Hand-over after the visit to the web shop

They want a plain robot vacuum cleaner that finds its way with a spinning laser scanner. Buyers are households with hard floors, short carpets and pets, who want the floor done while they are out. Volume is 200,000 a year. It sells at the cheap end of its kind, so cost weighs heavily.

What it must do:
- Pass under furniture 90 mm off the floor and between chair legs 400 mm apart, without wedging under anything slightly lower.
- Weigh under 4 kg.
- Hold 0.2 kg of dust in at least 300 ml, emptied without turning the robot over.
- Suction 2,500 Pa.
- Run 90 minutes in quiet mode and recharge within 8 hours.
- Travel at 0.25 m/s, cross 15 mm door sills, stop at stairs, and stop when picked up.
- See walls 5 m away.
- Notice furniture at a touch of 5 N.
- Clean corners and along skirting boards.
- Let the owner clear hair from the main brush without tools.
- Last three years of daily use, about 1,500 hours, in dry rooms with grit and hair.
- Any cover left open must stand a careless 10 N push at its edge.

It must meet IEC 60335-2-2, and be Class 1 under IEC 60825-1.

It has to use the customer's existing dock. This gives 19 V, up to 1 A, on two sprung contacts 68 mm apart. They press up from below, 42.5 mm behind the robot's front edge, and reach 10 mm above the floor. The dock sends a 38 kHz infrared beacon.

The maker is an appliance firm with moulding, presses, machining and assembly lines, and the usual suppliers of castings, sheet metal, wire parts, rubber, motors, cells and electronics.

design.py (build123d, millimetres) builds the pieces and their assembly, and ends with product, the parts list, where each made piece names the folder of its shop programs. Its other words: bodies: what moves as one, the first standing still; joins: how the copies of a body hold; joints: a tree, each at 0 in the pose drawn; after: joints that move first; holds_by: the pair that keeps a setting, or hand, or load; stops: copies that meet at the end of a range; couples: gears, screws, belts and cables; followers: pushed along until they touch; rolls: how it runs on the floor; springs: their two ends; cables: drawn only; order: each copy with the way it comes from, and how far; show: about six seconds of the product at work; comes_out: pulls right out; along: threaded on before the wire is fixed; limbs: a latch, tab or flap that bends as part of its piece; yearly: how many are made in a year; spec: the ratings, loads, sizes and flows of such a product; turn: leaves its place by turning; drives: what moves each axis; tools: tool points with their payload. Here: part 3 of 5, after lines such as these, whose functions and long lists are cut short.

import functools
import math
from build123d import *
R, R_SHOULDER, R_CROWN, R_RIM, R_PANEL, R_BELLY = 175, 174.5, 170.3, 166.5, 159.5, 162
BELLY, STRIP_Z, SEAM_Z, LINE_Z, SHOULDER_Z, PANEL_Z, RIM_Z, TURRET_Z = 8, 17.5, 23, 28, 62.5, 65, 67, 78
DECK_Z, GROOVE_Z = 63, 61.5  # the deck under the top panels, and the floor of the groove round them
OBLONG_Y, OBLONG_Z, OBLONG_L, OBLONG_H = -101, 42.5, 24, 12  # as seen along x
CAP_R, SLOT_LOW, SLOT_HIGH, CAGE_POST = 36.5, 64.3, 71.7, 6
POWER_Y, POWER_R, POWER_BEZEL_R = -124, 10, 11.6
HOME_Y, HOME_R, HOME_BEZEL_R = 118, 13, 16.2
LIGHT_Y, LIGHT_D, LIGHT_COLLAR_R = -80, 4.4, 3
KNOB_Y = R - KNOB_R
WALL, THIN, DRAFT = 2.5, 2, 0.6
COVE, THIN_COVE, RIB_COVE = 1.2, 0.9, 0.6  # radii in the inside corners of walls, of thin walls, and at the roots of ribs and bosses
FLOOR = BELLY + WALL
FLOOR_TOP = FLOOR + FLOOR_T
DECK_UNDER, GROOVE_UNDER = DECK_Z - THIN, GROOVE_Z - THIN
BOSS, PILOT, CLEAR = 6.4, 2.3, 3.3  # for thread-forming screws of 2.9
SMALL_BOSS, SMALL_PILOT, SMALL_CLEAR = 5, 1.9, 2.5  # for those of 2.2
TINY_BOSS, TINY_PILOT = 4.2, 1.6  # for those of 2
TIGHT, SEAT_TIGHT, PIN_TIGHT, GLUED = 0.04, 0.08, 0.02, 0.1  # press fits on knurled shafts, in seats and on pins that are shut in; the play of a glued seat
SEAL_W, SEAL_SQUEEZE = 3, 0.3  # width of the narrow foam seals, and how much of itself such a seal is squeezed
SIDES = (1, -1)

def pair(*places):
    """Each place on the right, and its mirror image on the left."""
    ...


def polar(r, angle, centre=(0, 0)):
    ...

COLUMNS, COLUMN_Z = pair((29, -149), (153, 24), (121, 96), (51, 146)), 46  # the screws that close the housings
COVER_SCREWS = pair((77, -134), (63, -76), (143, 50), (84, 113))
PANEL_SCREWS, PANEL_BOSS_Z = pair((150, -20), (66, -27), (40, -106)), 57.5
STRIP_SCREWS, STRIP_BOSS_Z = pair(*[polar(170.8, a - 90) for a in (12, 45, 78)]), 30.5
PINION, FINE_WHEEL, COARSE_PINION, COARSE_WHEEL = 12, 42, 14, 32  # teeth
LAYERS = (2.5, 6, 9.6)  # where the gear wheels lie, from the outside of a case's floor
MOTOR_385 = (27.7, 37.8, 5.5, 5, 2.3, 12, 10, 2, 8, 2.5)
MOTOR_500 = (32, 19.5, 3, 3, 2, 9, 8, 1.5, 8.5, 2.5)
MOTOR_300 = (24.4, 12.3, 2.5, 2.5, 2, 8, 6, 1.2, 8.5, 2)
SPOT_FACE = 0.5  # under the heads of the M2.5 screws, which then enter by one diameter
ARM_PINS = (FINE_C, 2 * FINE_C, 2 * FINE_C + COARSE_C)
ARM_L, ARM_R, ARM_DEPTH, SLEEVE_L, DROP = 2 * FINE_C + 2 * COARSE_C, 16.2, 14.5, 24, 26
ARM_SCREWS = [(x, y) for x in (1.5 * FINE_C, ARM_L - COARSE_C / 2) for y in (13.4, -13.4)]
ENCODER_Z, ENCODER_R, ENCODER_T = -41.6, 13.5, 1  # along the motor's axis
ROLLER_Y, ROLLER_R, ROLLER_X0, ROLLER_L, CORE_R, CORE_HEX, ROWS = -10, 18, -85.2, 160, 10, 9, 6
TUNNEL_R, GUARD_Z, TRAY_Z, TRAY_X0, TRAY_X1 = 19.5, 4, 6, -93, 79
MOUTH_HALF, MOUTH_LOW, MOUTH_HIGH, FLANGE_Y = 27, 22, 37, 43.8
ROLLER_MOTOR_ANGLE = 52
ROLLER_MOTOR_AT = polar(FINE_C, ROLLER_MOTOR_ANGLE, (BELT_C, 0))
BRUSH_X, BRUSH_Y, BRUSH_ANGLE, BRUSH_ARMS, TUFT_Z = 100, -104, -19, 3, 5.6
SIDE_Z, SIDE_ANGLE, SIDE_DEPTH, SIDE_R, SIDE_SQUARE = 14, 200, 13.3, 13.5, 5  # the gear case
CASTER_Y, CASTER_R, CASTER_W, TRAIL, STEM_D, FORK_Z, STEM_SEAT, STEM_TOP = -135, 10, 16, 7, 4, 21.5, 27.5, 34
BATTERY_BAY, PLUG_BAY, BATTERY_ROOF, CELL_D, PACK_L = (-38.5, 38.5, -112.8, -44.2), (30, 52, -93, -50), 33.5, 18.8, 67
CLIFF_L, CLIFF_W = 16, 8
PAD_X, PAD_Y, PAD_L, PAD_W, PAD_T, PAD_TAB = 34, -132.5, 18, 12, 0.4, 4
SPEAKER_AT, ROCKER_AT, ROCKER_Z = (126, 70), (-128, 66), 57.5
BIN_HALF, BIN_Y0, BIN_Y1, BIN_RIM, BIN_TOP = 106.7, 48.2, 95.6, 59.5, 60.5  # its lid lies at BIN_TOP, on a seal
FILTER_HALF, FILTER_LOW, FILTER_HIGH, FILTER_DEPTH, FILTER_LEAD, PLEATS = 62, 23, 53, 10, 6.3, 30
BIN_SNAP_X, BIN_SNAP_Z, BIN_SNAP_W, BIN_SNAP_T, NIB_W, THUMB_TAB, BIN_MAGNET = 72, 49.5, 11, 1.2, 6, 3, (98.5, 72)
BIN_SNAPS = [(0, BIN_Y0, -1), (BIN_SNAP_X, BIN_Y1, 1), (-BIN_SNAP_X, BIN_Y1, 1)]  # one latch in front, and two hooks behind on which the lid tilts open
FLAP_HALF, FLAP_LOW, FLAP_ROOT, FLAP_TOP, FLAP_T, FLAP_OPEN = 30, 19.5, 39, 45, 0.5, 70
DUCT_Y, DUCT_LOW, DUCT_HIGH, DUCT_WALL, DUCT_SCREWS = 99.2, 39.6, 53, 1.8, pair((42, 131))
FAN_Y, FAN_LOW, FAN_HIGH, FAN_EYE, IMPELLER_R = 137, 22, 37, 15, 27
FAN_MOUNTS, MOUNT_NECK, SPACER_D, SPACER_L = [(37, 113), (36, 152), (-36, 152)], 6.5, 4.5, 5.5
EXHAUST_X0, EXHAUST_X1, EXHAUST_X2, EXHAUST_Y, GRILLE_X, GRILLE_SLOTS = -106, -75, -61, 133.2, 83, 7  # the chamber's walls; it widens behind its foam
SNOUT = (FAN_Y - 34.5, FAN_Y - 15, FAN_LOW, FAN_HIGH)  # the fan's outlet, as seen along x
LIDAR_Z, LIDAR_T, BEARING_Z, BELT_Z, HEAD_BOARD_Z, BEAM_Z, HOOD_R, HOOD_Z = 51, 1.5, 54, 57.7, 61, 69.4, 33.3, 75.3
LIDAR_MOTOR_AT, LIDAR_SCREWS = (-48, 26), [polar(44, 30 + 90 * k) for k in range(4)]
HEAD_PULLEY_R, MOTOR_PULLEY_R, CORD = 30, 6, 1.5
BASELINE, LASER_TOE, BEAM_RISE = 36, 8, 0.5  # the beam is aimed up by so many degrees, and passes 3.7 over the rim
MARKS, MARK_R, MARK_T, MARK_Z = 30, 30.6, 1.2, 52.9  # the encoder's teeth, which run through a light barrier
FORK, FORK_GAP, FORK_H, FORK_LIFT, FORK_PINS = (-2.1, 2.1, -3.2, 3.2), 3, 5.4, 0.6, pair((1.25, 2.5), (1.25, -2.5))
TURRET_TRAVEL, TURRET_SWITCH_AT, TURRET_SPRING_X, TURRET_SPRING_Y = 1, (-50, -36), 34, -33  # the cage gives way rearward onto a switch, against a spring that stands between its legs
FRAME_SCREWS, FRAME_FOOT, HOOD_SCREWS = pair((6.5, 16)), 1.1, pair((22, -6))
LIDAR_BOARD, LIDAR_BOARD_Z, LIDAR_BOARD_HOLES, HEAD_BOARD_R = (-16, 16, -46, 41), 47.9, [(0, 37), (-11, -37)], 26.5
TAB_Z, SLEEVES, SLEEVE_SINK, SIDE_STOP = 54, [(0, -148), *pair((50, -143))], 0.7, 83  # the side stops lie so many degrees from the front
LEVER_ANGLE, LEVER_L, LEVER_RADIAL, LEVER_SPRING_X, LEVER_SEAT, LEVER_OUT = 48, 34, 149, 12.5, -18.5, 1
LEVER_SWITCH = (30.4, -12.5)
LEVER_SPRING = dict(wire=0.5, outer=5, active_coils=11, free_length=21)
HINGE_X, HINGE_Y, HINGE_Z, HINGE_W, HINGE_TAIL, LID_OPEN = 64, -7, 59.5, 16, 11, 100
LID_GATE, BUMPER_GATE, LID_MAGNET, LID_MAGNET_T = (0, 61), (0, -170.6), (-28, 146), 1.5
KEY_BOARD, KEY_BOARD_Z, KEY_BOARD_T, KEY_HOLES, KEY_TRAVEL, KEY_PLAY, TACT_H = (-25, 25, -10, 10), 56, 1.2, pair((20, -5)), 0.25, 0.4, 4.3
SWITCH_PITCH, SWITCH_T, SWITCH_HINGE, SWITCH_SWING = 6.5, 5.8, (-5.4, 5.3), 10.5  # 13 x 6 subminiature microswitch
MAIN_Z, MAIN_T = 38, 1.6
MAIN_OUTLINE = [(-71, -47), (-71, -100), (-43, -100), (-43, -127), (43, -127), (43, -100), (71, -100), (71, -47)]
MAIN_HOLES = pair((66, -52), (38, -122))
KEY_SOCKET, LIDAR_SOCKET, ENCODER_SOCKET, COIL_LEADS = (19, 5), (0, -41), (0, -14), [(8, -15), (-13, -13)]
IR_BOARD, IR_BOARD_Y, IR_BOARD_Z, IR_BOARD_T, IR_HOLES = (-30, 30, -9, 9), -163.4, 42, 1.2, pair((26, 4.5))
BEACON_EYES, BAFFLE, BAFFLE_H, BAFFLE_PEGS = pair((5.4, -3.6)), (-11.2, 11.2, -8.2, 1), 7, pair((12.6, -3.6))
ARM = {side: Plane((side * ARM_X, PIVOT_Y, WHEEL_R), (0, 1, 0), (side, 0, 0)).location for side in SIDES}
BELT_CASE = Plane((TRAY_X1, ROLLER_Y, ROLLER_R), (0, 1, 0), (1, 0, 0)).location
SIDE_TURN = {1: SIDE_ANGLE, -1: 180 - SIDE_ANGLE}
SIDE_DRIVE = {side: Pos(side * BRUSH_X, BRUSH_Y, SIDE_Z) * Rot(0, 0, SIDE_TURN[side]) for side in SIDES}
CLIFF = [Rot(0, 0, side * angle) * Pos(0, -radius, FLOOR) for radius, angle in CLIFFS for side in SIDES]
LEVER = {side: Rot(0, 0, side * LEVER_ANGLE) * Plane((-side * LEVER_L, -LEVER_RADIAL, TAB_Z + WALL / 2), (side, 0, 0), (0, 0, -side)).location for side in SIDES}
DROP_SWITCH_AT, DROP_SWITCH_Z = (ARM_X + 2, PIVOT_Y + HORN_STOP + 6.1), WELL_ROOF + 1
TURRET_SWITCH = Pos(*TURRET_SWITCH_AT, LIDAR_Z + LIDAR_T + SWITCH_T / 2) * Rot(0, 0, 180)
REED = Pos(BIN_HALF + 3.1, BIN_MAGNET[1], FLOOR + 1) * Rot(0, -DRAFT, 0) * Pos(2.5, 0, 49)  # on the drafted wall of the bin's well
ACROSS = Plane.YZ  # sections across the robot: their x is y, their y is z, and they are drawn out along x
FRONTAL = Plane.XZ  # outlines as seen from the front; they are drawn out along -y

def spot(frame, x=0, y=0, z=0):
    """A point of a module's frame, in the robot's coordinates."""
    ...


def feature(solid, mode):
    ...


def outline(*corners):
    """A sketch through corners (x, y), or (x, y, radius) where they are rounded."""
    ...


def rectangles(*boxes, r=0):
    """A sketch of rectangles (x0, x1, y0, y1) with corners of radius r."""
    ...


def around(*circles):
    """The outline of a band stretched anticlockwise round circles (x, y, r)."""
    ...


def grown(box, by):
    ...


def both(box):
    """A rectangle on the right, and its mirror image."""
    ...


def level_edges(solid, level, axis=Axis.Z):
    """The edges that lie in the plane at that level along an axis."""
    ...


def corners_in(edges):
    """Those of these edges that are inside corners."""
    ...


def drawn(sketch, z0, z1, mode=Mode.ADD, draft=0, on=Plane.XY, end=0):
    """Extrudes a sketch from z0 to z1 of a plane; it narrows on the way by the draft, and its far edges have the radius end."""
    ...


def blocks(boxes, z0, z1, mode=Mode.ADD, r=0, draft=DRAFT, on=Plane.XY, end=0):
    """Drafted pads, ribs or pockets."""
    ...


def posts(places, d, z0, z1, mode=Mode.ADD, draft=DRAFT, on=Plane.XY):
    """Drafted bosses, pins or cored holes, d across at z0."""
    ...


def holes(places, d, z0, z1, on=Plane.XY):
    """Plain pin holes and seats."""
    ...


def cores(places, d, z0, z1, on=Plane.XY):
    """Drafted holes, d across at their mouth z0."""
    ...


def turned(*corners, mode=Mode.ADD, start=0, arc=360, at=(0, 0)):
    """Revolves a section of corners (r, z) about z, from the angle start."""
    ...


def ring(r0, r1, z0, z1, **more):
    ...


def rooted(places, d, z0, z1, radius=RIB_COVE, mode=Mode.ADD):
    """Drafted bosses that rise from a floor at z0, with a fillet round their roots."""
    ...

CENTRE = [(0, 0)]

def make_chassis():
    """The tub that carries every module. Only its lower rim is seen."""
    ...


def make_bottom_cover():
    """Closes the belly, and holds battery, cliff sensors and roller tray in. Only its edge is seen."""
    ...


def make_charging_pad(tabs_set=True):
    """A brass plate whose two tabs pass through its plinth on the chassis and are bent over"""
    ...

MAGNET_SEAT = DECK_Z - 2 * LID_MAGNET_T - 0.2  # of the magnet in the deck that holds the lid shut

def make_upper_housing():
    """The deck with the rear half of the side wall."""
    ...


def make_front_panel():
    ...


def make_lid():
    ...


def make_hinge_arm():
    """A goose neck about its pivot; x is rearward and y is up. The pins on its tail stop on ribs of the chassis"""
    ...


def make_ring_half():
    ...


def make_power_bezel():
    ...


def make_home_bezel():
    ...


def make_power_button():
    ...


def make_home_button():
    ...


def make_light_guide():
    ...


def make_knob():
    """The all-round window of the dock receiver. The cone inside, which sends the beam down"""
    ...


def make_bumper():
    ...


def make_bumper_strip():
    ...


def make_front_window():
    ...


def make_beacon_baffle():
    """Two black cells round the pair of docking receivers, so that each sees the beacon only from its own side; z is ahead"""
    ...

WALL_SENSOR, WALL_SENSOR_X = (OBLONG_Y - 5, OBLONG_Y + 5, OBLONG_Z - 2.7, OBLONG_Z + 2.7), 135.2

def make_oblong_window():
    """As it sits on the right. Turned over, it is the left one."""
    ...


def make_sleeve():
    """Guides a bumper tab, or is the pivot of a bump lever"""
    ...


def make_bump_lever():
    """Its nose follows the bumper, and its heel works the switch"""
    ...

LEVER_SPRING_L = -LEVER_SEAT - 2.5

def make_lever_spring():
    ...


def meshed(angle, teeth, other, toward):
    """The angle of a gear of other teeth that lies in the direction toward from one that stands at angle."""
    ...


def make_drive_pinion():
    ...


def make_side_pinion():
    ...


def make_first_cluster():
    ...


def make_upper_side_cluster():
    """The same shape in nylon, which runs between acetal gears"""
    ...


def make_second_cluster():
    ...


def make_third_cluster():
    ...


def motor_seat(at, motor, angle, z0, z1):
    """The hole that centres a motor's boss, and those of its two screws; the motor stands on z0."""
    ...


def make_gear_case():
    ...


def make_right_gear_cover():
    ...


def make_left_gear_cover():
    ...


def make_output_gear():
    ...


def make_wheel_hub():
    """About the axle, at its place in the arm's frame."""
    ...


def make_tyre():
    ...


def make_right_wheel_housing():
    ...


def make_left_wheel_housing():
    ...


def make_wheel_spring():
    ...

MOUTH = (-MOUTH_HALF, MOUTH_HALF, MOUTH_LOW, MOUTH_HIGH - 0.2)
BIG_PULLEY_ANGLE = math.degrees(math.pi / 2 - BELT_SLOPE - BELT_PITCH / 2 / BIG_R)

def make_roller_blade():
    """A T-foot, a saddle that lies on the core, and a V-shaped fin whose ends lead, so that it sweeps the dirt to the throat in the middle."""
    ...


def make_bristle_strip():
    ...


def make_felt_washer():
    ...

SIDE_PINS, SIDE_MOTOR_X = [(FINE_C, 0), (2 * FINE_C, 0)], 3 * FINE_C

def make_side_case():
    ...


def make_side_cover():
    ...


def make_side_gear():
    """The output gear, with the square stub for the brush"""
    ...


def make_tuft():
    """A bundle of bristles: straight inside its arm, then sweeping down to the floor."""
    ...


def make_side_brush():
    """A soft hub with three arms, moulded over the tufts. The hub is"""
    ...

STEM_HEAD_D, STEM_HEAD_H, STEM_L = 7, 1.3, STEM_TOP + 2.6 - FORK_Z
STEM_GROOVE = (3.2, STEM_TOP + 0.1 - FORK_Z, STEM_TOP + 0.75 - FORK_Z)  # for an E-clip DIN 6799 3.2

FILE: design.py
STEM_SECTION = [(0, -STEM_HEAD_H), (STEM_HEAD_D / 2 - 0.3, -STEM_HEAD_H), (STEM_HEAD_D / 2, 0.3 - STEM_HEAD_H), (STEM_HEAD_D / 2, 0), (STEM_D / 2, 0), (STEM_D / 2, STEM_L - 0.4), (STEM_D / 2 - 0.4, STEM_L), (0, STEM_L)]


def make_caster_stem():
    with BuildPart() as stem:
        turned(*STEM_SECTION)
        ring(STEM_GROOVE[0] / 2, STEM_D, *STEM_GROOVE[1:], mode=Mode.SUBTRACT)
    return stem.part


# ================================================================ Bin, filter and duct
FILTER = (-FILTER_HALF, FILTER_HALF, FILTER_LOW, FILTER_HIGH)
FILTER_WAY = grown(FILTER, SEAL_W * (1 - SEAL_SQUEEZE))  # the opening in the bin, which the filter's seal grips
BIN = (-BIN_HALF, BIN_HALF, BIN_Y0, BIN_Y1)
BIN_INSIDE = grown(BIN, -THIN)


def bin_mouth():
    x0, x1, z0, z1 = MOUTH
    flare = [Plane.XZ.offset(-BIN_Y0 - depth) * rectangles((x0, x1, z0 - wider, z1 + wider), r=2) for depth, wider in ((0, 2.2), (1.6, 0), (4, 0))]
    return loft(flare, ruled=True, mode=Mode.PRIVATE)


def make_bin():
    nib = [(-1, BIN_SNAP_Z), (0.8, BIN_SNAP_Z), (0.8, BIN_SNAP_Z + 0.6), (0, BIN_SNAP_Z + 2.4), (-1, BIN_SNAP_Z + 2.4)]
    with BuildPart() as tub:
        drawn(outline((-BIN_HALF + 0.5, FLOOR_TOP), (BIN_HALF - 0.5, FLOOR_TOP), (BIN_HALF, BIN_RIM), (-BIN_HALF, BIN_RIM)), -BIN_Y0, -BIN_Y1, on=FRONTAL)
        fillet([e for e in tub.edges() if abs(e.tangent_at().Z) > 0.9], 5)
        chamfer(tub.edges().group_by(Axis.Z)[0], 2)  # leads it past the gaskets
        for x, y, out in BIN_SNAPS:
            drawn(outline(*[(y + out * u, z) for u, z in nib]), x - NIB_W / 2, x + NIB_W / 2, on=ACROSS)
        blocks([BIN_INSIDE], BIN_RIM, FLOOR_TOP + THIN, Mode.SUBTRACT, r=3.4, end=COVE)
        half, y, z = MOUTH_HALF + 9, BIN_Y0, FLOOR_TOP  # a ramp, and bevels over and under the mouth, lead the inlet gasket by
        drawn(outline((y + 1.5, z + 5.6), (y + 2.3, z + 5.6), (y + 4.2, z + THIN, COVE), (y + 5.5, z + THIN), (y + 5.5, z + 1.5), (y + 2.6, z + 1.5)), -half - THIN, half + THIN, on=ACROSS)
        drawn(outline((y, z + 5), (y + 2.8, z), (y, z)), -half, half, Mode.SUBTRACT, on=ACROSS)
        add(bin_mouth(), mode=Mode.SUBTRACT)
        drawn(rectangles(FILTER_WAY, r=4.1), -BIN_Y1, -BIN_Y1 + 4, Mode.SUBTRACT, on=FRONTAL)
    return tub.part


GRIPS = [(-22, 22, BIN_Y0 + 9.5, BIN_Y0 + 21), (-22, 22, BIN_Y0 + 24, BIN_Y0 + 35)]


def latch_windows(mode=Mode.SUBTRACT, reach=2):
    half = NIB_W / 2 + 0.2
    return blocks([(x - half, x + half, y, y + out * reach) for x, y, out in BIN_SNAPS], BIN_SNAP_Z, BIN_TOP - 3, mode, draft=0)


def make_bin_lid():
    top, low, outside = BIN_TOP + THIN, BIN_SNAP_Z - 3, 0.1 + BIN_SNAP_T
    tab = [(outside - 0.08, low + 1.4), (outside + THUMB_TAB, low + 1.3), (outside + THUMB_TAB, low)]
    loops = {out: [(-1, top), (outside + 0.1, top), *end, (outside - 0.6, low), (0.2, low + 1.6), (0.1, BIN_TOP), (-1, BIN_TOP)] for out, end in ((-1, tab), (1, [(outside - 0.1, low)]))}
    mx, my = BIN_MAGNET
    with BuildPart() as lid:
        blocks([BIN], BIN_TOP, top, r=5, draft=0)
        blocks([grown(BIN, -SEAL_W - RIB_COVE)], BIN_TOP, BIN_TOP - 10, r=2.4)  # this rib keeps it flat on its seal
        blocks([grown(BIN, -SEAL_W - RIB_COVE - 1.4)], BIN_TOP - 10, BIN_TOP, Mode.SUBTRACT, r=1.2)
        blocks([(-R, R, BIN_Y1 - FILTER_DEPTH - 2, R)], BIN_TOP - 10, BIN_TOP - 6, Mode.SUBTRACT)  # it is shallower over the filter
        blocks([(-23.6, 23.6, GRIPS[0][2] - 1.6, GRIPS[1][3] + 1.6)], BIN_TOP, BIN_TOP - 10.6, r=4, end=THIN_COVE + 1.6)
        fillet(corners_in(level_edges(lid, BIN_TOP)), RIB_COVE)
        blocks(GRIPS, top, BIN_TOP - 9, Mode.SUBTRACT, r=2.5, end=THIN_COVE)  # two finger wells, with the grip between them
        for x, y, out in BIN_SNAPS:
            add(drawn(outline(*[(y + out * u, z) for u, z in loops[out]]), x - BIN_SNAP_W / 2, x + BIN_SNAP_W / 2, Mode.PRIVATE, on=ACROSS) & blocks([(x - BIN_SNAP_W / 2, x + BIN_SNAP_W / 2, 0, R)], top, low, Mode.PRIVATE))
        latch_windows()
        blocks([(mx - 4.5, mx + 4.5, my - 3, my + 3)], BIN_TOP, BIN_TOP - 6)  # the magnet stands on edge, along the reed
        blocks([(mx - 3.1, mx + 3.1, my - 1.6, my + 1.6)], BIN_TOP - 6, BIN_TOP, Mode.SUBTRACT)
    return lid.part


def make_inlet_flap():
    """Shuts the bin's mouth when the fan stands; y is up."""
    with BuildPart() as flap:
        blocks([(-FLAP_HALF, FLAP_HALF, FLAP_LOW, FLAP_TOP)], 0, FLAP_T, r=2, draft=0)
    return flap.part

def make_filter_frame():
    """Drawn upright in x and y; z runs from the bin's wall inward."""
    inside = grown(FILTER, -1.6)
    with BuildPart() as frame:
        low, high = FILTER_LOW - FILTER_LEAD, FILTER_HIGH + FILTER_LEAD  # ramps on the flange, and bevels in its opening, lead the duct's gasket by
        blocks([(-FILTER_HALF - 3.5, FILTER_HALF + 3.5, low, high)], -1.5, 0, r=4, draft=0)
        drawn(outline((low, 0), (low, -0.5), (low + 3.8, -1.5), (high - 3.8, -1.5), (high, -0.5), (high, 0)), -R, R, Mode.INTERSECT, on=ACROSS)
        drawn(outline((inside[2] - 1.5, -1.5), (inside[3] + 1.5, -1.5), (inside[3], -0.4), (inside[2], -0.4)), inside[0], inside[1], Mode.SUBTRACT, on=ACROSS)
        blocks([FILTER], 0, SEAL_W, r=2, draft=0)
        fillet(corners_in(level_edges(frame, 0)), RIB_COVE)
        blocks([FILTER], SEAL_W, FILTER_DEPTH, r=2, draft=1, end=1.8)
        blocks([inside], -1.5, FILTER_DEPTH - 1.3, Mode.SUBTRACT, r=0.8, end=RIB_COVE)
        x0, x1, y0, y1 = grown(inside, -RIB_COVE)  # the flat of the floor, on which the mesh is glued
        bay = (x1 - x0) / 4
        blocks([(x0 + k * bay + 1.5, x0 + (k + 1) * bay - 1.5, y0 + 1.5, y1 - 1.5) for k in range(4)], 0, FILTER_DEPTH, Mode.SUBTRACT, r=1, draft=0)
    return frame.part


def make_filter_mesh():
    with BuildPart() as mesh:
        blocks([grown(FILTER, -1.8 - RIB_COVE)], FILTER_DEPTH - 1.6, FILTER_DEPTH - 1.3, r=0.6, draft=0)
    return mesh.part


def make_filter_pleats():
    x0, x1, z0, z1 = grown(FILTER, -1.72)
    folds = [(x0 + 0.4 + k * (x1 - x0 - 0.8) / (2 * PLEATS), FILTER_DEPTH - 3 if k % 2 else 0) for k in range(2 * PLEATS + 1)]
    with BuildPart() as pack:
        drawn(outline(*folds, *[(x, y + 1) for x, y in folds[::-1]]), -z0, -z1, on=FRONTAL)
    return pack.part


def gasket(outside, inside, thickness, r=3):
    with BuildPart() as foam:
        blocks([outside], 0, thickness, r=r, draft=0)
        blocks([inside], 0, thickness, Mode.SUBTRACT, r=2, draft=0)
    return foam.part


def make_inlet_gasket():
    return gasket((-MOUTH_HALF - 7, MOUTH_HALF + 7, MOUTH_LOW - 6, MOUTH_HIGH + 5.5), MOUTH, 6)


def make_lid_seal():
    return gasket(BIN, grown(BIN, -SEAL_W), 1.5, 5)


def make_filter_seal():
    return gasket(grown(FILTER, SEAL_W), FILTER, SEAL_W, 5)


def make_filter_gasket():
    return gasket(grown(FILTER, 2.4), grown(FILTER, -1.2), 3)


def make_fan_gasket():
    with BuildPart() as foam:
        ring(FAN_EYE + 0.5, FAN_EYE + 6, 0, 4)
    return foam.part


def make_fan_collar():
    with BuildPart() as foam:
        blocks([grown(SNOUT, SEAL_W)], 0, 2 * SEAL_W, r=1, draft=0)
        blocks([SNOUT], 0, 2 * SEAL_W, Mode.SUBTRACT, r=0.5, draft=0)
    return foam.part


def make_exhaust_foam():
    with BuildPart() as foam:
        x0, x1, top, low = EXHAUST_X0 + 0.6, EXHAUST_X1 - 0.6, DECK_UNDER + 0.3, GROOVE_UNDER + 0.3
        drawn(outline((x0, 18.5), (x0 + 17, FLOOR_TOP), (x1, FLOOR_TOP), (x1, top), (x1 - 6, top), (x1 - 8, low), (x0, low)), 0, 8)
    return foam.part


def duct_lean(y):
    """How far the draft has lifted the duct's underside, from the level of its screws."""
    return (y - DUCT_SCREWS[0][1]) * math.tan(math.radians(DRAFT))


def duct_body(wall, mode):
    """A flat tube from the filter to over the fan's eye, that narrows on its way."""
    start, end = DUCT_Y + (-1 if wall else 1), FAN_Y + 23 - wall
    plan = outline((-35 + wall, start), (35 - wall, start), (23 - wall, end, 21 - wall), (-23 + wall, end, 21 - wall))
    side = outline(*[(y, DUCT_LOW + duct_lean(y) + wall) for y in (start, end + 1)], (end + 1, DUCT_HIGH - wall - 0.7), (start, DUCT_HIGH - wall))
    tube = drawn(plan, DUCT_LOW - 1, DUCT_HIGH, Mode.PRIVATE) & drawn(side, -40, 40, Mode.PRIVATE, on=ACROSS)
    under, *_, top = tube.faces().sort_by(Axis.Z)
    edges = top.edges() + under.edges() if wall else top.edges()  # outside, the underside stays flat for the fan's gasket
    return feature(tube.fillet(THIN_COVE + DUCT_WALL - wall, [e for e in edges if e.center().Y > start + 1]), mode)


def make_fan_duct():
    with BuildPart() as duct:
        drawn(rectangles((-FILTER_HALF - 9, FILTER_HALF + 9, FILTER_LOW - 7, BIN_TOP), r=3), -DUCT_Y, -DUCT_Y - THIN, on=FRONTAL)
        duct_body(0, Mode.ADD)
        x, y = DUCT_SCREWS[0]
        ears = drawn(outline((-x - 5, DUCT_Y + 1), (x + 5, DUCT_Y + 1), (x + 4, y + 4, 3.5), (-x - 4, y + 4, 3.5)), DUCT_LOW - 1, DUCT_LOW + 3, Mode.PRIVATE)
        wedge = outline(*[(v, DUCT_LOW + duct_lean(v)) for v in (DUCT_Y, y + 5)], *[(v, DUCT_LOW + 1.8 - duct_lean(v)) for v in (y + 5, DUCT_Y)])
        add(ears & drawn(wedge, -60, 60, Mode.PRIVATE, on=ACROSS))
        fillet(corners_in(duct.edges()), THIN_COVE)
        duct_body(DUCT_WALL, Mode.SUBTRACT)
        holes([(0, FAN_Y)], 2 * FAN_EYE, DUCT_LOW - 1, DUCT_LOW + 4)
        holes(DUCT_SCREWS, CLEAR, DUCT_LOW - 1, DUCT_LOW + THIN)
    return duct.part


# ================================================================ Lidar
LIDAR_TOP, WEB_Z, CAGE_GUIDE = LIDAR_Z + LIDAR_T, BELT_Z - 1.5, 5.8
LIDAR_MOTOR_ANGLE = math.degrees(math.atan2(LIDAR_MOTOR_AT[1], LIDAR_MOTOR_AT[0]))


def make_lidar_base():
    with BuildPart() as base:
        drawn(around((0, 0, 33), (*LIDAR_MOTOR_AT, 14)), LIDAR_Z, LIDAR_TOP)
        for x, y in LIDAR_SCREWS + LIDAR_BOARD_HOLES:
            drawn(around((0, 0, 9), (x, y, 5.4 if (x, y) in LIDAR_SCREWS else 3.5)), LIDAR_Z, LIDAR_TOP)
        posts(LIDAR_SCREWS, CAGE_GUIDE, LIDAR_TOP, LIDAR_TOP + THIN)  # the cage's legs slide on these
        x, y, end = TURRET_SPRING_X, TURRET_SPRING_Y, TURRET_SPRING_Y + LEVER_SPRING_L
        drawn(around((20, -10, 9), (x, y + 2, 5), (x, end - 1, 5)), LIDAR_Z, LIDAR_TOP)  # on the right, the trough of the cage's spring
        blocks([(x - 4.2, x + 4.2, y + 1, end + 1.5)], LIDAR_TOP, LIDAR_TOP + 5, r=0.8)
        fillet(corners_in(level_edges(base, LIDAR_TOP)).filter_by(Axis.Y), RIB_COVE)
        channel = outline((x - 2.75, LIDAR_TOP + 5), (x - 2.7, LIDAR_TOP, THIN_COVE), (x + 2.7, LIDAR_TOP, THIN_COVE), (x + 2.75, LIDAR_TOP + 5))
        add(drawn(channel, -y, -end - 1, Mode.PRIVATE, on=FRONTAL) & blocks([(0, R, y, end + 0.03)], LIDAR_TOP + 5, LIDAR_TOP, Mode.PRIVATE), mode=Mode.SUBTRACT)
        pins = [spot(TURRET_SWITCH, side * SWITCH_PITCH / 2)[:2] for side in SIDES]  # on the left, the boss and the pin of its switch
        drawn(around((-20, -10, 9), (*pins[0], 4), (*pins[1], 4.2)), LIDAR_Z, LIDAR_TOP)
        posts(pins[:1], TINY_BOSS + 0.1, LIDAR_Z, LIDAR_TOP - 4.3)
        holes(pins[:1], TINY_PILOT, LIDAR_TOP, LIDAR_TOP - 4.3)
        posts(pins[1:], 1.95, LIDAR_TOP, LIDAR_TOP + SWITCH_T / 2)
        turned((0, LIDAR_Z), (11, LIDAR_Z), (11, LIDAR_TOP), (9.7, LIDAR_TOP, THIN_COVE), (9.7, BEARING_Z), (8.5 - GLUED / 2, BEARING_Z), (8.5 - GLUED / 2, BEARING_Z + 4.6), (8.1, BEARING_Z + 5), (0, BEARING_Z + 5))  # carries a 6803 bearing
        for end in (LIDAR_BOARD_Z + 1, LIDAR_BOARD_Z + 7):
            posts(LIDAR_BOARD_HOLES, SMALL_BOSS, LIDAR_Z + LIDAR_T / 2, end)
        cores(CENTRE, 13.2, LIDAR_Z, BEARING_Z + 5)  # the light of the data link passes here
        holes(LIDAR_BOARD_HOLES, SMALL_PILOT, LIDAR_BOARD_Z, LIDAR_BOARD_Z + 7)
        holes(LIDAR_SCREWS, CLEAR, LIDAR_Z, LIDAR_TOP + THIN)
        blocks([(FORK[0] - 0.3, FORK[1] + 0.3, -MARK_R - 8, FORK[3] + 0.3 - MARK_R)], LIDAR_Z, LIDAR_TOP, Mode.SUBTRACT, r=0.4, draft=0)  # the light barrier stands up through here
        holes(COIL_LEADS[:1], 3, LIDAR_Z, LIDAR_TOP)
        motor_seat(LIDAR_MOTOR_AT, MOTOR_300, LIDAR_MOTOR_ANGLE + 90, LIDAR_Z, LIDAR_TOP)
    return base.part


def cord_groove(r):
    """Section of the groove of a round belt, upward, for a pulley of that radius at the cord's middle."""
    return [(r + 1.2, BELT_Z - 1.3), (r - CORD / 2, BELT_Z - 0.5), (r - CORD / 2, BELT_Z + 0.5), (r + 1.2, BELT_Z + 1.3)]


def make_lidar_platter():
    """The turning head: hub, pulley and the encoder's teeth"""
    r, low, top = HEAD_PULLEY_R, BELT_Z - 2.3, HEAD_BOARD_Z - 0.6
    with BuildPart() as platter:
        turned((13 + GLUED / 2, BEARING_Z + 0.4), (13.3, BEARING_Z), (15, BEARING_Z), (15.1, WEB_Z), (r - 2.4, WEB_Z), (r - 2.3, low), (r + 1.2, low), *cord_groove(r), (HOOD_R - 1.55, BELT_Z + 1.6), (HOOD_R - 1.55, top),
               (r - 2.3, top), (r - 2.4, BELT_Z), (15.1, BELT_Z), (15, top), (12, top), (12, BEARING_Z + 5), (13 + GLUED / 2, BEARING_Z + 5))
        for k in range(1, MARKS):  # one tooth is left out, as the index
            ring(MARK_R - MARK_T / 2, MARK_R + MARK_T / 2, MARK_Z, low, start=360 * k / MARKS, arc=180 / MARKS)
        posts(FRAME_SCREWS, SMALL_BOSS, BELT_Z - 1, HEAD_BOARD_Z)
        posts(HOOD_SCREWS, SMALL_BOSS, BELT_Z - 1, HOOD_Z - 3.4)
        posts([(0, -23)], 3, BELT_Z - 1, HEAD_BOARD_Z)
        cores(FRAME_SCREWS, SMALL_PILOT, HEAD_BOARD_Z, WEB_Z)
        cores(HOOD_SCREWS, SMALL_PILOT, HOOD_Z - 3.4, HOOD_Z - 11.4)
        holes(COIL_LEADS[1:], 3, WEB_Z, BELT_Z)
    return platter.part


def make_lidar_pulley():
    r = MOTOR_PULLEY_R
    with BuildPart() as pulley:
        turned((1 - TIGHT / 2, BELT_Z - 2.8), (r + 1.2, BELT_Z - 2.8), *cord_groove(r), (r + 1.2, BELT_Z + 2.3), (4, BELT_Z + 2.3), (3.9, BELT_Z - 1), (2.6, BELT_Z - 1), (2.5, BELT_Z + 1.3), (1 - TIGHT / 2, BELT_Z + 1.3))
    return pulley.part


def make_lidar_belt():
    path = around((0, 0, HEAD_PULLEY_R), (*LIDAR_MOTOR_AT, MOTOR_PULLEY_R)).wire()
    with BuildPart() as belt:
        with BuildSketch(Plane(origin=path @ 0, z_dir=path % 0)):
            Circle(CORD / 2)
        sweep(path=path)
    return belt.part


LASER = Pos(-BASELINE / 2, 12, BEAM_Z) * Rot(0, 0, -LASER_TOE) * Rot(-90, 0, 0)  # z along the beam
CAMERA = Pos(BASELINE / 2, 12, BEAM_Z) * Rot(-90, 0, 0)


AIM = Rot(BEAM_RISE, 0, 0)  # within the play of the cradles


def make_optics_frame():
    """Holds laser and camera in two cradles, where they are aimed and glued"""
    foot = HEAD_BOARD_Z + 1
    with BuildPart() as frame:
        blocks([(-BASELINE / 2, BASELINE / 2, 9, 11.2)], foot, BEAM_Z + 2)
        blocks([(-10.5, 10.5, 9.5, 19.5)], foot, foot + FRAME_FOOT, r=2, draft=0)
        for place, d in ((LASER, 6 + GLUED), (CAMERA, 8 + GLUED)):  # in their frames y points down
            r = d / 2
            blocks([(-r - 1.7, r + 1.7, -3.5, 3.5)], foot - BEAM_Z, 2.5, on=Plane(place * Rot(90, 0, 0)))
            drawn(outline((-r - 0.05, -4), (r + 0.05, -4), (r, r, r - 0.05), (-r, r, r - 0.05)), -8, 8, Mode.SUBTRACT, on=Plane(place))
        holes(FRAME_SCREWS, SMALL_CLEAR, foot, foot + 2)
    return frame.part


def hood_windows(mode=Mode.SUBTRACT):
    return feature(Compound([posts([(x, BEAM_Z)], d, -18, -80, Mode.PRIVATE, 0, FRONTAL) for x, d in ((2 - BASELINE / 2, 6), (BASELINE / 2, 8))]), mode)


def make_lidar_hood():
    low = BELT_Z + 1.8
    with BuildPart() as hood:
        turned((0, HOOD_Z), (HOOD_R - 0.2, HOOD_Z, 1.5), (HOOD_R, low), (HOOD_R - 1.45, low), (HOOD_R - 1.7, HOOD_Z - 1.5, THIN_COVE), (0, HOOD_Z - 1.5))
        rooted(HOOD_SCREWS, 7.6, HOOD_Z - 1.5, HOOD_Z - 3.4)
        cores(HOOD_SCREWS, 4.8, HOOD_Z, HOOD_Z - 2)
        holes(HOOD_SCREWS, SMALL_CLEAR, HOOD_Z - 4, HOOD_Z)
        x, y = HOOD_SCREWS[0]
        drawn(around((x, y, 0.8), (x + 1.5, y, 0.8)), HOOD_Z - 4, HOOD_Z, Mode.SUBTRACT)  # this notch takes the gate on the platter's post
        hood_windows()
    return hood.part


def cage_slot(middle, reach=CAP_R + 2):
    """One of the three scan slots, between two posts."""
    arc = 120 - math.degrees(CAGE_POST / CAP_R)
    with BuildPart() as slot:
        ring(CAP_R - 2.6, reach, SLOT_LOW, SLOT_HIGH, start=middle - arc / 2, arc=arc)
        fillet([e for e in slot.edges().filter_by(GeomType.LINE) if abs(e.tangent_at().Z) < 0.1], 1.3)
    return slot.part


def cage_legs(r):
    """Oblongs round the guides on the base, which end the cage's travel both ways."""
    with BuildSketch() as legs:
        for x, y in LIDAR_SCREWS:
            add(around((x, y - 0.2, r), (x, y + 0.2 - TURRET_TRAVEL, r)))
    return legs.sketch


def make_turret_cage():
    """It slides between the lidar's base and the deck, so that furniture too low for the turret trips a switch."""
    flange, top = DECK_UNDER - 1.8, DECK_UNDER - 0.2
    finger, x, y = spot(TURRET_SWITCH, 0, 8.3)[:2], TURRET_SPRING_X, TURRET_SPRING_Y
    with BuildPart() as cage:
        turned((0, TURRET_Z), (CAP_R - 1.1, TURRET_Z), (CAP_R - 0.1, TURRET_Z - 1), (CAP_R + 0.2, top), (CAP_R + 4.5, top), (CAP_R + 4.5, flange), (CAP_R - 1.7, flange), (CAP_R - 2, TURRET_Z - THIN), (0, TURRET_Z - THIN))
        drawn(around((-29, -27, 4), (*finger, 2.6)), flange, top)  # the ear and the finger that work the switch
        posts([finger], 3.1, flange, LIDAR_TOP + 1)
        drawn(around((29, -27, 4), (x, y - 0.5, 3.6), (x, y + 9, 3.6)), flange, top)  # those that the spring presses
        blocks([(x - 2.3, x + 2.3, y - 2.2, y + 0.04)], flange, LIDAR_TOP + 0.4)
        drawn(cage_legs(4.8), top, LIDAR_TOP, draft=DRAFT)
        drawn(cage_legs(CAGE_GUIDE / 2 + 0.28), top, LIDAR_TOP, Mode.SUBTRACT, DRAFT)
        add([cage_slot(middle) for middle in (-30, 90, 210)], mode=Mode.SUBTRACT)
    return cage.part


# ================================================================ Boards, bare
def board(sketch, thickness, screw_holes, d=SMALL_CLEAR):
    with BuildPart() as bare:
        drawn(sketch, 0, thickness)
        holes(screw_holes, d, 0, thickness)
    return bare.part


def make_main_board():
    return board(outline(*[(*corner, 2) for corner in MAIN_OUTLINE]), MAIN_T, MAIN_HOLES, 3.2)


def make_key_board():
    return board(rectangles(KEY_BOARD, r=2), KEY_BOARD_T, KEY_HOLES)


def make_bumper_board():
    with BuildSketch() as plate:
        add(rectangles(IR_BOARD, r=2))
        with Locations(*BAFFLE_PEGS):
            Circle(1, mode=Mode.SUBTRACT)
    return board(plate.sketch, IR_BOARD_T, IR_HOLES)


FORK_HOLES = [(x, y - MARK_R) for x, y in FORK_PINS]


def make_lidar_board():
    with BuildSketch() as plate:
        add(rectangles(LIDAR_BOARD, r=2))
        with Locations(*FORK_HOLES):
            Circle(0.4, mode=Mode.SUBTRACT)
    return board(plate.sketch, 1, LIDAR_BOARD_HOLES)


def make_head_board():
    with BuildSketch() as disc:
        Circle(HEAD_BOARD_R)
        for x, y in HOOD_SCREWS:
            add(around((x, y, 2.8), (2 * x, 2 * y, 2.8)), mode=Mode.SUBTRACT)
    return board(disc.sketch, 1, FRAME_SCREWS)


TERMINAL_X = 0.33  # a motor's terminals stand so many can diameters from its axis


def make_encoder_board():
    """Soldered on the wheel motor's two terminals."""
    with BuildSketch() as disc:
        add(around((0, 0, ENCODER_R), (-5, -16, 3), (5, -16, 3)))
        Circle(2, mode=Mode.SUBTRACT)
    return board(disc.sketch, ENCODER_T, pair((TERMINAL_X * MOTOR_385[0], 0)), 2.85)


# ================================================================ Bought parts
def motor_can(size, rear_shaft=False):
    d, body, cap, tabs, shaft, _, boss, boss_h, screws, thread = size
    with BuildPart() as motor:
        turned((0, boss_h), (boss / 2, boss_h), (boss / 2, 0), (d / 2, 0, 0.9), (d / 2, cap - body), (d / 2 - 0.5, cap - body), (d / 2 - 0.5, -body), (boss / 2, -body), (boss / 2, -body - tabs / 2), (0, -body - tabs / 2))
        blocks(both((TERMINAL_X * d - 0.2, TERMINAL_X * d + 0.2, -d / 20, d / 20)), -body, -body - tabs, draft=0)
        holes(CENTRE, shaft + 0.04, boss_h, -body - tabs if rear_shaft else -boss_h - 1)
        holes(pair((screws, 0)), thread, 0, -3)
    return motor.part


def motor_shaft(size, tail=0):
    _, body, _, tabs, shaft, length, _, boss_h, *_ = size
    with BuildPart() as rod:
        posts(CENTRE, shaft, -body - tabs / 2 - tail if tail else -boss_h - 0.9, length, draft=0)
        chamfer(rod.edges().group_by(Axis.Z)[-1], 0.2)
    return rod.part


def disc(d, height, bore=0):
    with BuildPart() as part:
        ring(bore / 2, d / 2, 0, height)
    return part.part


def dowel(d, length):
    with BuildPart() as pin:
        turned((0, 0), (0.4 * d, 0), (d / 2, d / 10), (d / 2, length - d / 10), (0.4 * d, length), (0, length))
    return pin.part


def bearing(bore, outside, width, shoulder):
    """Inner and outer ring."""
    with BuildPart() as outer:
        turned((shoulder / 2 + 0.9, 0), (outside / 2, 0, 0.2), (outside / 2, width, 0.2), (shoulder / 2 + 0.9, width), (shoulder / 2 + 0.9, width - 0.3), (shoulder / 2 + 0.05, width - 0.3), (shoulder / 2 + 0.05, 0.3), (shoulder / 2 + 0.9, 0.3))
    return disc(shoulder, width, bore), outer.part


def screw(d, length, head, height, point=0.8):
    """Pan head with a cross recess."""
    with BuildPart() as part:
        turned((0, -length), (d / 10 if point > 0.5 else d * 0.38, -length), (d / 2, point * d - length), (d / 2, 0), (head / 2, 0), (head / 2, 0.58 * height), (head / 3, height), (0, height))
        blocks([(-d / 2, d / 2, -d / 9, d / 9), (-d / 9, d / 9, -d / 2, d / 2)], height, height / 2, Mode.SUBTRACT, draft=0)
    return part.part


def countersunk_screw(d, length, head):
    with BuildPart() as part:
        turned((0, -length), (d / 10, -length), (d / 2, 0.8 * d - length), (d / 2, (d - head) / 2), (head / 2, 0), (0, 0))
        blocks([(-d / 2, d / 2, -d / 9, d / 9), (-d / 9, d / 9, -d / 2, d / 2)], 0, -1, Mode.SUBTRACT, draft=0)
    return part.part


def make_e_clip():
    with BuildPart() as clip:
        ring(1.6, 3.5, 0, 0.6)
        blocks([(0, 4, -1.35, 1.35)], 0, 0.6, Mode.SUBTRACT, draft=0)
    return clip.part


def make_microswitch():
    """Lies on its side, centred in z; the origin is between its holes and the lever is toward +y."""
    half = SWITCH_T / 2
    with BuildPart() as case:
        blocks([(-6.4, 6.4, -1.5, 5)], -half, half, r=0.4, draft=0)
        blocks([(x - 0.25, x + 0.25, -5, -1) for x in (-5.08, 0, 5.08)], -0.6, 0.6, draft=0)
        holes(pair((SWITCH_PITCH / 2, 0)), 2.1, -half, half)
        holes([SWITCH_HINGE], 1.3, -1.7, 1.7)
    return case.part


def make_microswitch_lever():
    with BuildPart() as lever:
        posts([SWITCH_HINGE], 1.2, -1.6, 1.6, draft=0)
        drawn(Pos(*SWITCH_HINGE) * Rot(0, 0, 12.5) * rectangles((0, 10.8, -0.15, 0.15)), -1.6, 1.6)
    return lever.part


def make_tact_switch():
    with BuildPart() as body:
        blocks([(-3, 3, -3, 3)], 0, 3.5, draft=0)
        blocks([(-4.5, 4.5, y - 0.35, y + 0.35) for y in (2.25, -2.25)], 0, 0.3, draft=0)
        holes(CENTRE, 3.7, 3.5, 2.7 - KEY_TRAVEL)
    return body.part


def make_rocker_switch():
    with BuildPart() as switch:
        blocks([(-10.5, 10.5, -7.5, 7.5)], 0, 2, draft=0)
        blocks([(-9.5, 9.5, -6.35, 6.35)], 0, -11, draft=0)
        drawn(outline((-8.3, 2), (8.3, 2), (8.3, 5), (0, 3.2), (-8.3, 2.8)), -5, 5, on=FRONTAL)
        blocks(both((3.1, 3.9, -2.4, 2.4)), -11, -17.1, draft=0)
        for side in SIDES:  # the springy catches
            drawn(outline((side * 9.4, -2.05), (side * 10.1, -2.05), (side * 9.4, -9)), -3, 3, on=FRONTAL)
    return switch.part


def make_battery():
    with BuildPart() as pack:
        with BuildSketch(FRONTAL):
            with Locations(*[((k - 1.5) * (CELL_D - 0.2), CELL_D / 2) for k in range(4)]):
                Circle(CELL_D / 2)
            add(rectangles((-1.5 * CELL_D, 1.5 * CELL_D, 2, CELL_D - 2)))  # the sleeve, over the protection board
        extrude(amount=PACK_L)
    return pack.part


def make_battery_pad():
    with BuildPart() as pad:
        blocks([(-33, 33, -25, 25)], 0, WALL, r=2, draft=0)
    return pad.part


def make_cliff_sensor():
    with BuildPart() as sensor:
        blocks([(-CLIFF_L / 2, CLIFF_L / 2, -CLIFF_W / 2, CLIFF_W / 2)], 0, 12, r=1, draft=0)
        blocks([(-CLIFF_L / 2 - 2.5, CLIFF_L / 2 + 2.5, -CLIFF_W / 2, CLIFF_W / 2)], 0, 1.15, r=1, draft=0)
        holes(pair((3.5, 0)), 4.5, 0, 1.5)  # lamp and receiver
    return sensor.part


def make_wall_sensor():
    with BuildPart() as sensor:
        blocks([(-5, 5, -2.7, 2.7)], 0, -7, draft=0)
        holes(pair((2.4, 0)), 3.2, 0, -1)
    return sensor.part


def make_light_barrier():
    """Stands on the shoulders of its four legs; its beam crosses the slot 1.2 under its top."""
    top = FORK_LIFT + FORK_H
    with BuildPart() as fork:
        blocks([FORK], FORK_LIFT, top, draft=0)
        blocks([(FORK[0], FORK[1], -FORK_GAP / 2, FORK_GAP / 2)], top, top - 3.6, Mode.SUBTRACT, draft=0)
        posts(FORK_PINS, 1.2, 0, FORK_LIFT, draft=0)
        posts(FORK_PINS, 0.7, 0, -1.6, draft=0)
    return fork.part


def make_dock_receiver():
    with BuildPart() as receiver:
        turned((0, 0), (3.5, 0), (3.5, 4.5), (2.4, 4.5), (2.4, 7, 2.2), (0, 7))
    return receiver.part


def make_reed_sensor():
    with BuildPart() as sensor:
        blocks([(-2.5, 2.5, -9, 9)], 0, -4, r=1, draft=0)
    return sensor.part


def make_speaker():
    with BuildPart() as speaker:
        turned((0, 1.2), (5, 2), (12, 0.6), (12, 0), (14, 0), (14, 1.1), (11.4, 3.1), (6.75, 3.1), (6.75, 5, 0.5), (0, 5))
    return speaker.part


def make_laser():
    with BuildPart() as laser:
        turned((0, -7), (3, -7), (3, 7), (1.5, 7), (1.5, 6), (0, 6))
    return laser.part


def make_camera():
    with BuildPart() as camera:
        turned((0, -4), (4, -4), (4, 8), (3, 8), (3, 7), (0, 7.5))
        blocks([(-6.5, 6.5, -4, 4)], -4, -6.5, draft=0)
    return camera.part


def scroll(inset):
    """The fan's spiral, which opens clockwise into an outlet toward -x."""
    spiral = [polar(30 + 4.5 * k / 12 - inset, 205 - 295 * k / 12) for k in range(13)]
    end, mouth = EXHAUST_X1 - 4 - inset, SNOUT[1] - FAN_Y - inset
    with BuildSketch() as sketch:
        with BuildLine():
            for k in range(0, 12, 2):
                ThreePointArc(*spiral[k : k + 3])
            Polyline(spiral[-1], (end, spiral[-1][1]), (end, mouth), (spiral[0][0] - 1.5, mouth), spiral[0])
        make_face()
    return sketch.sketch


def make_fan():
    mounts = [(x, y - FAN_Y) for x, y in FAN_MOUNTS]
    with BuildPart() as fan:
        drawn(scroll(0), FAN_LOW, FAN_HIGH)
        for x, y in mounts:
            drawn(around((0, 0, 8), (x, y, 5.2)), FAN_LOW, FAN_LOW + THIN)
        posts(CENTRE, 32, FAN_LOW, FLOOR_TOP + 1.5, draft=0)  # motor and driver
        drawn(scroll(1.4), FAN_LOW + THIN, FAN_HIGH - 1.4, Mode.SUBTRACT)
        holes(CENTRE, 2 * FAN_EYE, FAN_HIGH - 2, FAN_HIGH)
        holes(CENTRE, 3.05, FLOOR_TOP + 3, FAN_LOW + THIN)
        holes(mounts, MOUNT_NECK, FAN_LOW, FAN_LOW + THIN)
    return fan.part


def make_impeller():
    low, high = FAN_LOW + THIN + 0.6, FAN_HIGH - 2
    with BuildPart() as impeller:
        turned((0, FLOOR_TOP + 3.1), (1.5, FLOOR_TOP + 3.1), (1.5, low), (IMPELLER_R, low), (IMPELLER_R, low + 1), (7, low + 1), (2, low + 6), (0, low + 6))
        ring(FAN_EYE, IMPELLER_R, high - 1, high)
        with BuildSketch(Plane.XY.offset(low + 0.5)):
            with BuildLine(mode=Mode.PRIVATE) as vane:
                ThreePointArc((12, 0), polar(19, 32), polar(IMPELLER_R - 1, 56))
            with PolarLocations(0, 9):
                SlotArc(vane.edge(), 1)
        extrude(amount=high - low - 1)
    return impeller.part


def make_fan_mount():
    with BuildPart() as grommet:
        turned((SPACER_D / 2, -2), (4.4, -2), (4.4, 0), (MOUNT_NECK / 2, 0), (MOUNT_NECK / 2, THIN), (4.4, THIN), (4.4, SPACER_L - 2), (SPACER_D / 2, SPACER_L - 2))
    return grommet.part


# ================================================================ Assembly
FLIP, FORWARD = Rot(180, 0, 0), Rot(90, 0, 0)  # they turn +z down, and toward the front
HANDS = {1: "right", -1: "left"}

# The angle of each gear, so that its teeth stand in the gaps of the next
WHEEL_TRAIN, BRUSH_TRAIN = [0], {side: [BRUSH_ANGLE * side + 90 * (1 - side) - SIDE_TURN[side]] for side in SIDES}
for stage in 2 * [(PINION, FINE_WHEEL)] + 2 * [(COARSE_PINION, COARSE_WHEEL)]:
    WHEEL_TRAIN.append(meshed(WHEEL_TRAIN[-1], *stage, 0))
for train in 3 * list(BRUSH_TRAIN.values()):
    train.append(meshed(train[-1], FINE_WHEEL, PINION, 0))

WHEEL_MOTOR = {side: ARM[side] * Rot(0, 0, 90) for side in SIDES}
ENCODER = {side: WHEEL_MOTOR[side] * Pos(0, 0, ENCODER_Z + ENCODER_T) * FLIP for side in SIDES}
WHEEL = {side: ARM[side] * Pos(ARM_L, 0, 0) * Rot(0, 0, WHEEL_TRAIN[4]) for side in SIDES}
DROP_SWITCH = {side: Plane((side * DROP_SWITCH_AT[0], DROP_SWITCH_AT[1], DROP_SWITCH_Z + SWITCH_T / 2), (side, 0, 0), (0, 0, -side)).location for side in SIDES}
BUMP_SWITCH = {side: LEVER[side] * Pos(*LEVER_SWITCH) * Rot(0, 180, 0) for side in SIDES}
WALL_EYE = {side: Plane((side * WALL_SENSOR_X, OBLONG_Y, OBLONG_Z), (0, 1, 0), (side, 0, 0)).location for side in SIDES}
ROLLER_MOTOR = BELT_CASE * Pos(*ROLLER_MOTOR_AT) * Rot(0, 0, ROLLER_MOTOR_ANGLE + 90)
ROLLER = BELT_CASE * Rot(0, 0, BIG_PULLEY_ANGLE) * Pos(0, 0, ROLLER_X0 - TRAY_X1)
IDLE_END = Plane((ROLLER_X0 - 3.2, ROLLER_Y, ROLLER_R), (0, -1, 0), (-1, 0, 0)).location
SIDE_MOTOR = {side: SIDE_DRIVE[side] * Pos(SIDE_MOTOR_X, 0, SIDE_DEPTH + THIN) * Rot(0, 0, 90) * FLIP for side in SIDES}
BRUSH = {side: Pos(side * BRUSH_X, BRUSH_Y) * Rot(0, 0, SIDE_TURN[side] + BRUSH_TRAIN[side][0]) for side in SIDES}
LIDAR_MOTOR = Pos(*LIDAR_MOTOR_AT, LIDAR_Z) * Rot(0, 0, LIDAR_MOTOR_ANGLE + 90)
FILTER_SEAT, BUMPER_BOARD = Pos(0, BIN_Y1) * FORWARD, Pos(0, IR_BOARD_Y, IR_BOARD_Z) * FORWARD
FLAP = Pos(0, BIN_INSIDE[2], BIN_RIM) * Rot(DRAFT, 0, 0) * Pos(0, FLAP_T, -BIN_RIM) * FORWARD  # on the bin's drafted wall
KEYS, KEY_TOP = (POWER_Y, HOME_Y), KEY_BOARD_Z + KEY_BOARD_T
SLEEVE_PLACES, SLEEVE_Z = SLEEVES + [spot(LEVER[side])[:2] for side in SIDES], TAB_Z - 1.7
COIL_T, CASTER_AXLE_L, TURRET_SPRING_Z = 1.5, 22, LIDAR_TOP + LEVER_SPRING["outer"] / 2 + 0.05

if __name__ == "__main__":
    screw_29, screw_22 = (functools.cache(functools.partial(screw, d, head=head, height=height)) for d, head, height in ((2.9, 5.5, 2.41), (2.2, 4.2, 1.83)))
    screw_m25, screw_m2, cover_screw = screw(2.5, 4, 5, 2.1, 0.12), screw(2, 4, 4, 1.6, 0.12), countersunk_screw(2.9, 9.5, 5.5)
    switch_screw, lid_magnet, fan_spacer = screw(2, 10, 3.6, 1.5), disc(6, LID_MAGNET_T), disc(SPACER_D, SPACER_L, 3.1)
    hinge_arm, ring_half, oblong_window, sleeve, charging_pad = make_hinge_arm(), make_ring_half(), make_oblong_window(), make_sleeve(), make_charging_pad()
    bump_lever, lever_spring, microswitch, switch_lever = make_bump_lever(), make_lever_spring(), make_microswitch(), make_microswitch_lever()
    key_board, tact_switch, plunger, cliff_sensor, wall_sensor = make_key_board(), make_tact_switch(), disc(3.5, 1.6), make_cliff_sensor(), make_wall_sensor()
    gear_case, drive_pinion, first_cluster, second_cluster, third_cluster = make_gear_case(), make_drive_pinion(), make_first_cluster(), make_second_cluster(), make_third_cluster()

    output_gear, wheel_hub, tyre, wheel_spring, encoder_board = make_output_gear(), make_wheel_hub(), make_tyre(), make_wheel_spring(), make_encoder_board()
    wheel_motor, wheel_shaft, encoder_magnet, thin_pin, thick_pin = motor_can(MOTOR_385, True), motor_shaft(MOTOR_385, 5.5), disc(14, 2, MOTOR_385[4] + GLUED / 2), dowel(2, 14), dowel(3, 16)
    side_case, side_cover, side_gear, side_pinion, side_brush, tuft = make_side_case(), make_side_cover(), make_side_gear(), make_side_pinion(), make_side_brush(), make_tuft()
    motor_500, side_shaft, roller_blade, bristle_strip, fan_mount, link_coil = motor_can(MOTOR_500), motor_shaft(MOTOR_500), make_roller_blade(), make_bristle_strip(), make_fan_mount(), disc(54, COIL_T, 36)
    felt_washer, upper_side_cluster = make_felt_washer(), make_upper_side_cluster()
    axle_bearing, pulley_bearing, idle_bearing, lidar_bearing = bearing(8, 16, 5, 10.6), bearing(12, 21, 5, 14.9), bearing(5, 11, 5, 6.9), bearing(17, 26, 5, 19.9)

    assembly = Compound(children=[
        Pos() * make_chassis(),  # Chassis-1
        Pos() * make_bottom_cover(),  # Bottom cover-1
        *[Pos(x, y, BELLY + 0.1) * FLIP * cover_screw for x, y in COVER_SCREWS],  # Cover screw
        *[Pos(x, y, BELLY) * charging_pad for x, y in pair((PAD_X, PAD_Y))],  # Charging pad
        Pos(0, BATTERY_BAY[3] - 0.8, FLOOR) * make_battery(),  # Battery-1
        Pos(0, (BATTERY_BAY[2] + BATTERY_BAY[3]) / 2, BATTERY_ROOF - 2 * WALL) * make_battery_pad(),  # Battery pad-1
        *[place * cliff_sensor for place in CLIFF],  # Cliff sensor
        Pos(*SPEAKER_AT, FLOOR_TOP) * make_speaker(),  # Speaker-1
        Pos(0, 0, MAIN_Z) * make_main_board(),  # Main board-1
        *[Pos(x, y, MAIN_Z + MAIN_T) * screw_29(9.5) for x, y in MAIN_HOLES],  # Board screw

        Pos() * make_upper_housing(),  # Upper housing-1
        *[Pos(x, y, COLUMN_Z - WALL) * FLIP * screw_29(9.5) for x, y in COLUMNS],  # Column screw
        Pos() * make_front_panel(),  # Front panel-1
        *[Pos(x, y, PANEL_BOSS_Z - 1.8) * FLIP * screw_22(6.5) for x, y in PANEL_SCREWS],  # Panel screw
        Pos() * make_lid(),  # Lid-1
        *[Pos(side * HINGE_X, HINGE_Y, HINGE_Z) * ACROSS.location * hinge_arm for side in SIDES],  # Hinge arm
        *[Pos(*LID_MAGNET, z) * lid_magnet for z in (MAGNET_SEAT, DECK_Z - LID_MAGNET_T)],  # Lid magnet
        *[Rot(0, 0, angle) * ring_half for angle in (180, 0)],  # Ring half
        Pos(0, POWER_Y) * make_power_bezel(),  # Power bezel-1
        Pos(0, HOME_Y) * make_home_bezel(),  # Home bezel-1
        Pos(0, POWER_Y) * make_power_button(),  # Power button-1
        Pos(0, HOME_Y) * make_home_button(),  # Home button-1
        *[Pos(0, y, KEY_BOARD_Z) * key_board for y in KEYS],  # Key board
        *[Pos(0, y, KEY_TOP) * tact_switch for y in KEYS],  # Key switch
        *[Pos(0, y, KEY_TOP + TACT_H - 1.6) * plunger for y in KEYS],  # Key plunger
        *[Pos(hx, y + hy, KEY_BOARD_Z) * FLIP * screw_22(6.5) for y in KEYS for hx, hy in KEY_HOLES],  # Key screw
        Pos(0, LIGHT_Y) * make_light_guide(),  # Light guide-1
        Pos(0, KNOB_Y) * make_knob(),  # Knob-1
        Pos(0, KNOB_Y, GROOVE_Z) * make_dock_receiver(),  # Dock receiver-1
        Pos(*ROCKER_AT, ROCKER_Z) * make_rocker_switch(),  # Rocker switch-1
        REED * make_reed_sensor(),  # Bin sensor-1

        Pos() * make_bumper(),  # Bumper-1
        Pos() * make_bumper_strip(),  # Bumper strip-1
        *[Pos(x, y, SEAM_Z - 1.5) * FLIP * screw_22(6.5) for x, y in STRIP_SCREWS],  # Strip screw
        Pos() * make_front_window(),  # Front window-1
        BUMPER_BOARD * make_bumper_board(),  # Bumper board-1
        BUMPER_BOARD * Pos(0, 0, IR_BOARD_T) * make_beacon_baffle(),  # Beacon baffle-1
        *[BUMPER_BOARD * Pos(*hole) * FLIP * screw_22(6.5) for hole in IR_HOLES],  # Bumper board screw
        *[place * oblong_window for place in (Pos(), Pos(0, 0, 2 * OBLONG_Z) * Rot(0, 180, 0))],  # Oblong window
        *[WALL_EYE[side] * wall_sensor for side in SIDES],  # Wall sensor
        *[Pos(x, y, SLEEVE_Z) * sleeve for x, y in SLEEVE_PLACES],  # Sleeve
        *[Pos(x, y, SLEEVE_Z + SLEEVE_SINK) * FLIP * screw_29(9.5) for x, y in SLEEVE_PLACES],  # Sleeve screw
        *[LEVER[side] * bump_lever for side in SIDES],  # Bump lever
        *[LEVER[side] * Pos(LEVER_SPRING_X, LEVER_SEAT) * Rot(-90, 0, 0) * lever_spring for side in SIDES],  # Lever spring
        *[BUMP_SWITCH[side] * microswitch for side in SIDES],  # Bump switch
        *[BUMP_SWITCH[side] * switch_lever for side in SIDES],  # Bump switch lever
        *[Pos(*spot(BUMP_SWITCH[side], SWITCH_PITCH / 2, 0, -side * SWITCH_T / 2)) * FLIP * switch_screw for side in SIDES],  # Bump switch screw

        *[ARM[side] * gear_case for side in SIDES],  # Gear case
        ARM[1] * make_right_gear_cover(),  # Right gear cover-1
        ARM[-1] * make_left_gear_cover(),  # Left gear cover-1
        *[ARM[side] * Pos(x, y, ARM_DEPTH + THIN) * screw_22(9.5) for side in SIDES for x, y in ARM_SCREWS],  # Gear cover screw
        *[WHEEL_MOTOR[side] * wheel_motor for side in SIDES],  # Wheel motor
        *[WHEEL_MOTOR[side] * wheel_shaft for side in SIDES],  # Wheel motor shaft
        *[WHEEL_MOTOR[side] * Pos(end * MOTOR_385[8], 0, THIN - SPOT_FACE) * screw_m25 for side in SIDES for end in SIDES],  # Wheel motor screw
        *[ENCODER[side] * encoder_board for side in SIDES],  # Encoder board
        *[ENCODER[side] * Pos(0, 0, ENCODER_T + 2) * encoder_magnet for side in SIDES],  # Encoder magnet
        *[ARM[side] * Pos(0, 0, LAYERS[0] - 0.2) * drive_pinion for side in SIDES],  # Drive pinion
        *[ARM[side] * Pos(ARM_PINS[0], 0) * thin_pin for side in SIDES],  # First pin
        *[ARM[side] * Pos(x, 0) * thick_pin for side in SIDES for x in ARM_PINS[1:]],  # Gear pin
        *[ARM[side] * Pos(ARM_PINS[0], 0, LAYERS[0]) * Rot(0, 0, WHEEL_TRAIN[1]) * first_cluster for side in SIDES],  # First cluster
        *[ARM[side] * Pos(ARM_PINS[1], 0, LAYERS[1]) * Rot(0, 0, WHEEL_TRAIN[2]) * second_cluster for side in SIDES],  # Second cluster
        *[ARM[side] * Pos(ARM_PINS[2], 0, ARM_DEPTH - 0.5) * Rot(0, 0, WHEEL_TRAIN[3]) * FLIP * third_cluster for side in SIDES],  # Third cluster
        *[WHEEL[side] * output_gear for side in SIDES],  # Output gear
        *[WHEEL[side] * Pos(0, 0, -5.5) * axle_bearing[0] for side in SIDES],  # Axle bearing inner
        *[WHEEL[side] * Pos(0, 0, -5.5) * axle_bearing[1] for side in SIDES],  # Axle bearing outer
        *[WHEEL[side] * wheel_hub for side in SIDES],  # Wheel hub
        *[WHEEL[side] * tyre for side in SIDES],  # Tyre
        *[WHEEL[side] * Pos(0, 0, -15) * FLIP * screw_29(9.5) for side in SIDES],  # Axle screw
        Pos() * make_right_wheel_housing(),  # Right wheel housing-1
        Pos() * make_left_wheel_housing(),  # Left wheel housing-1
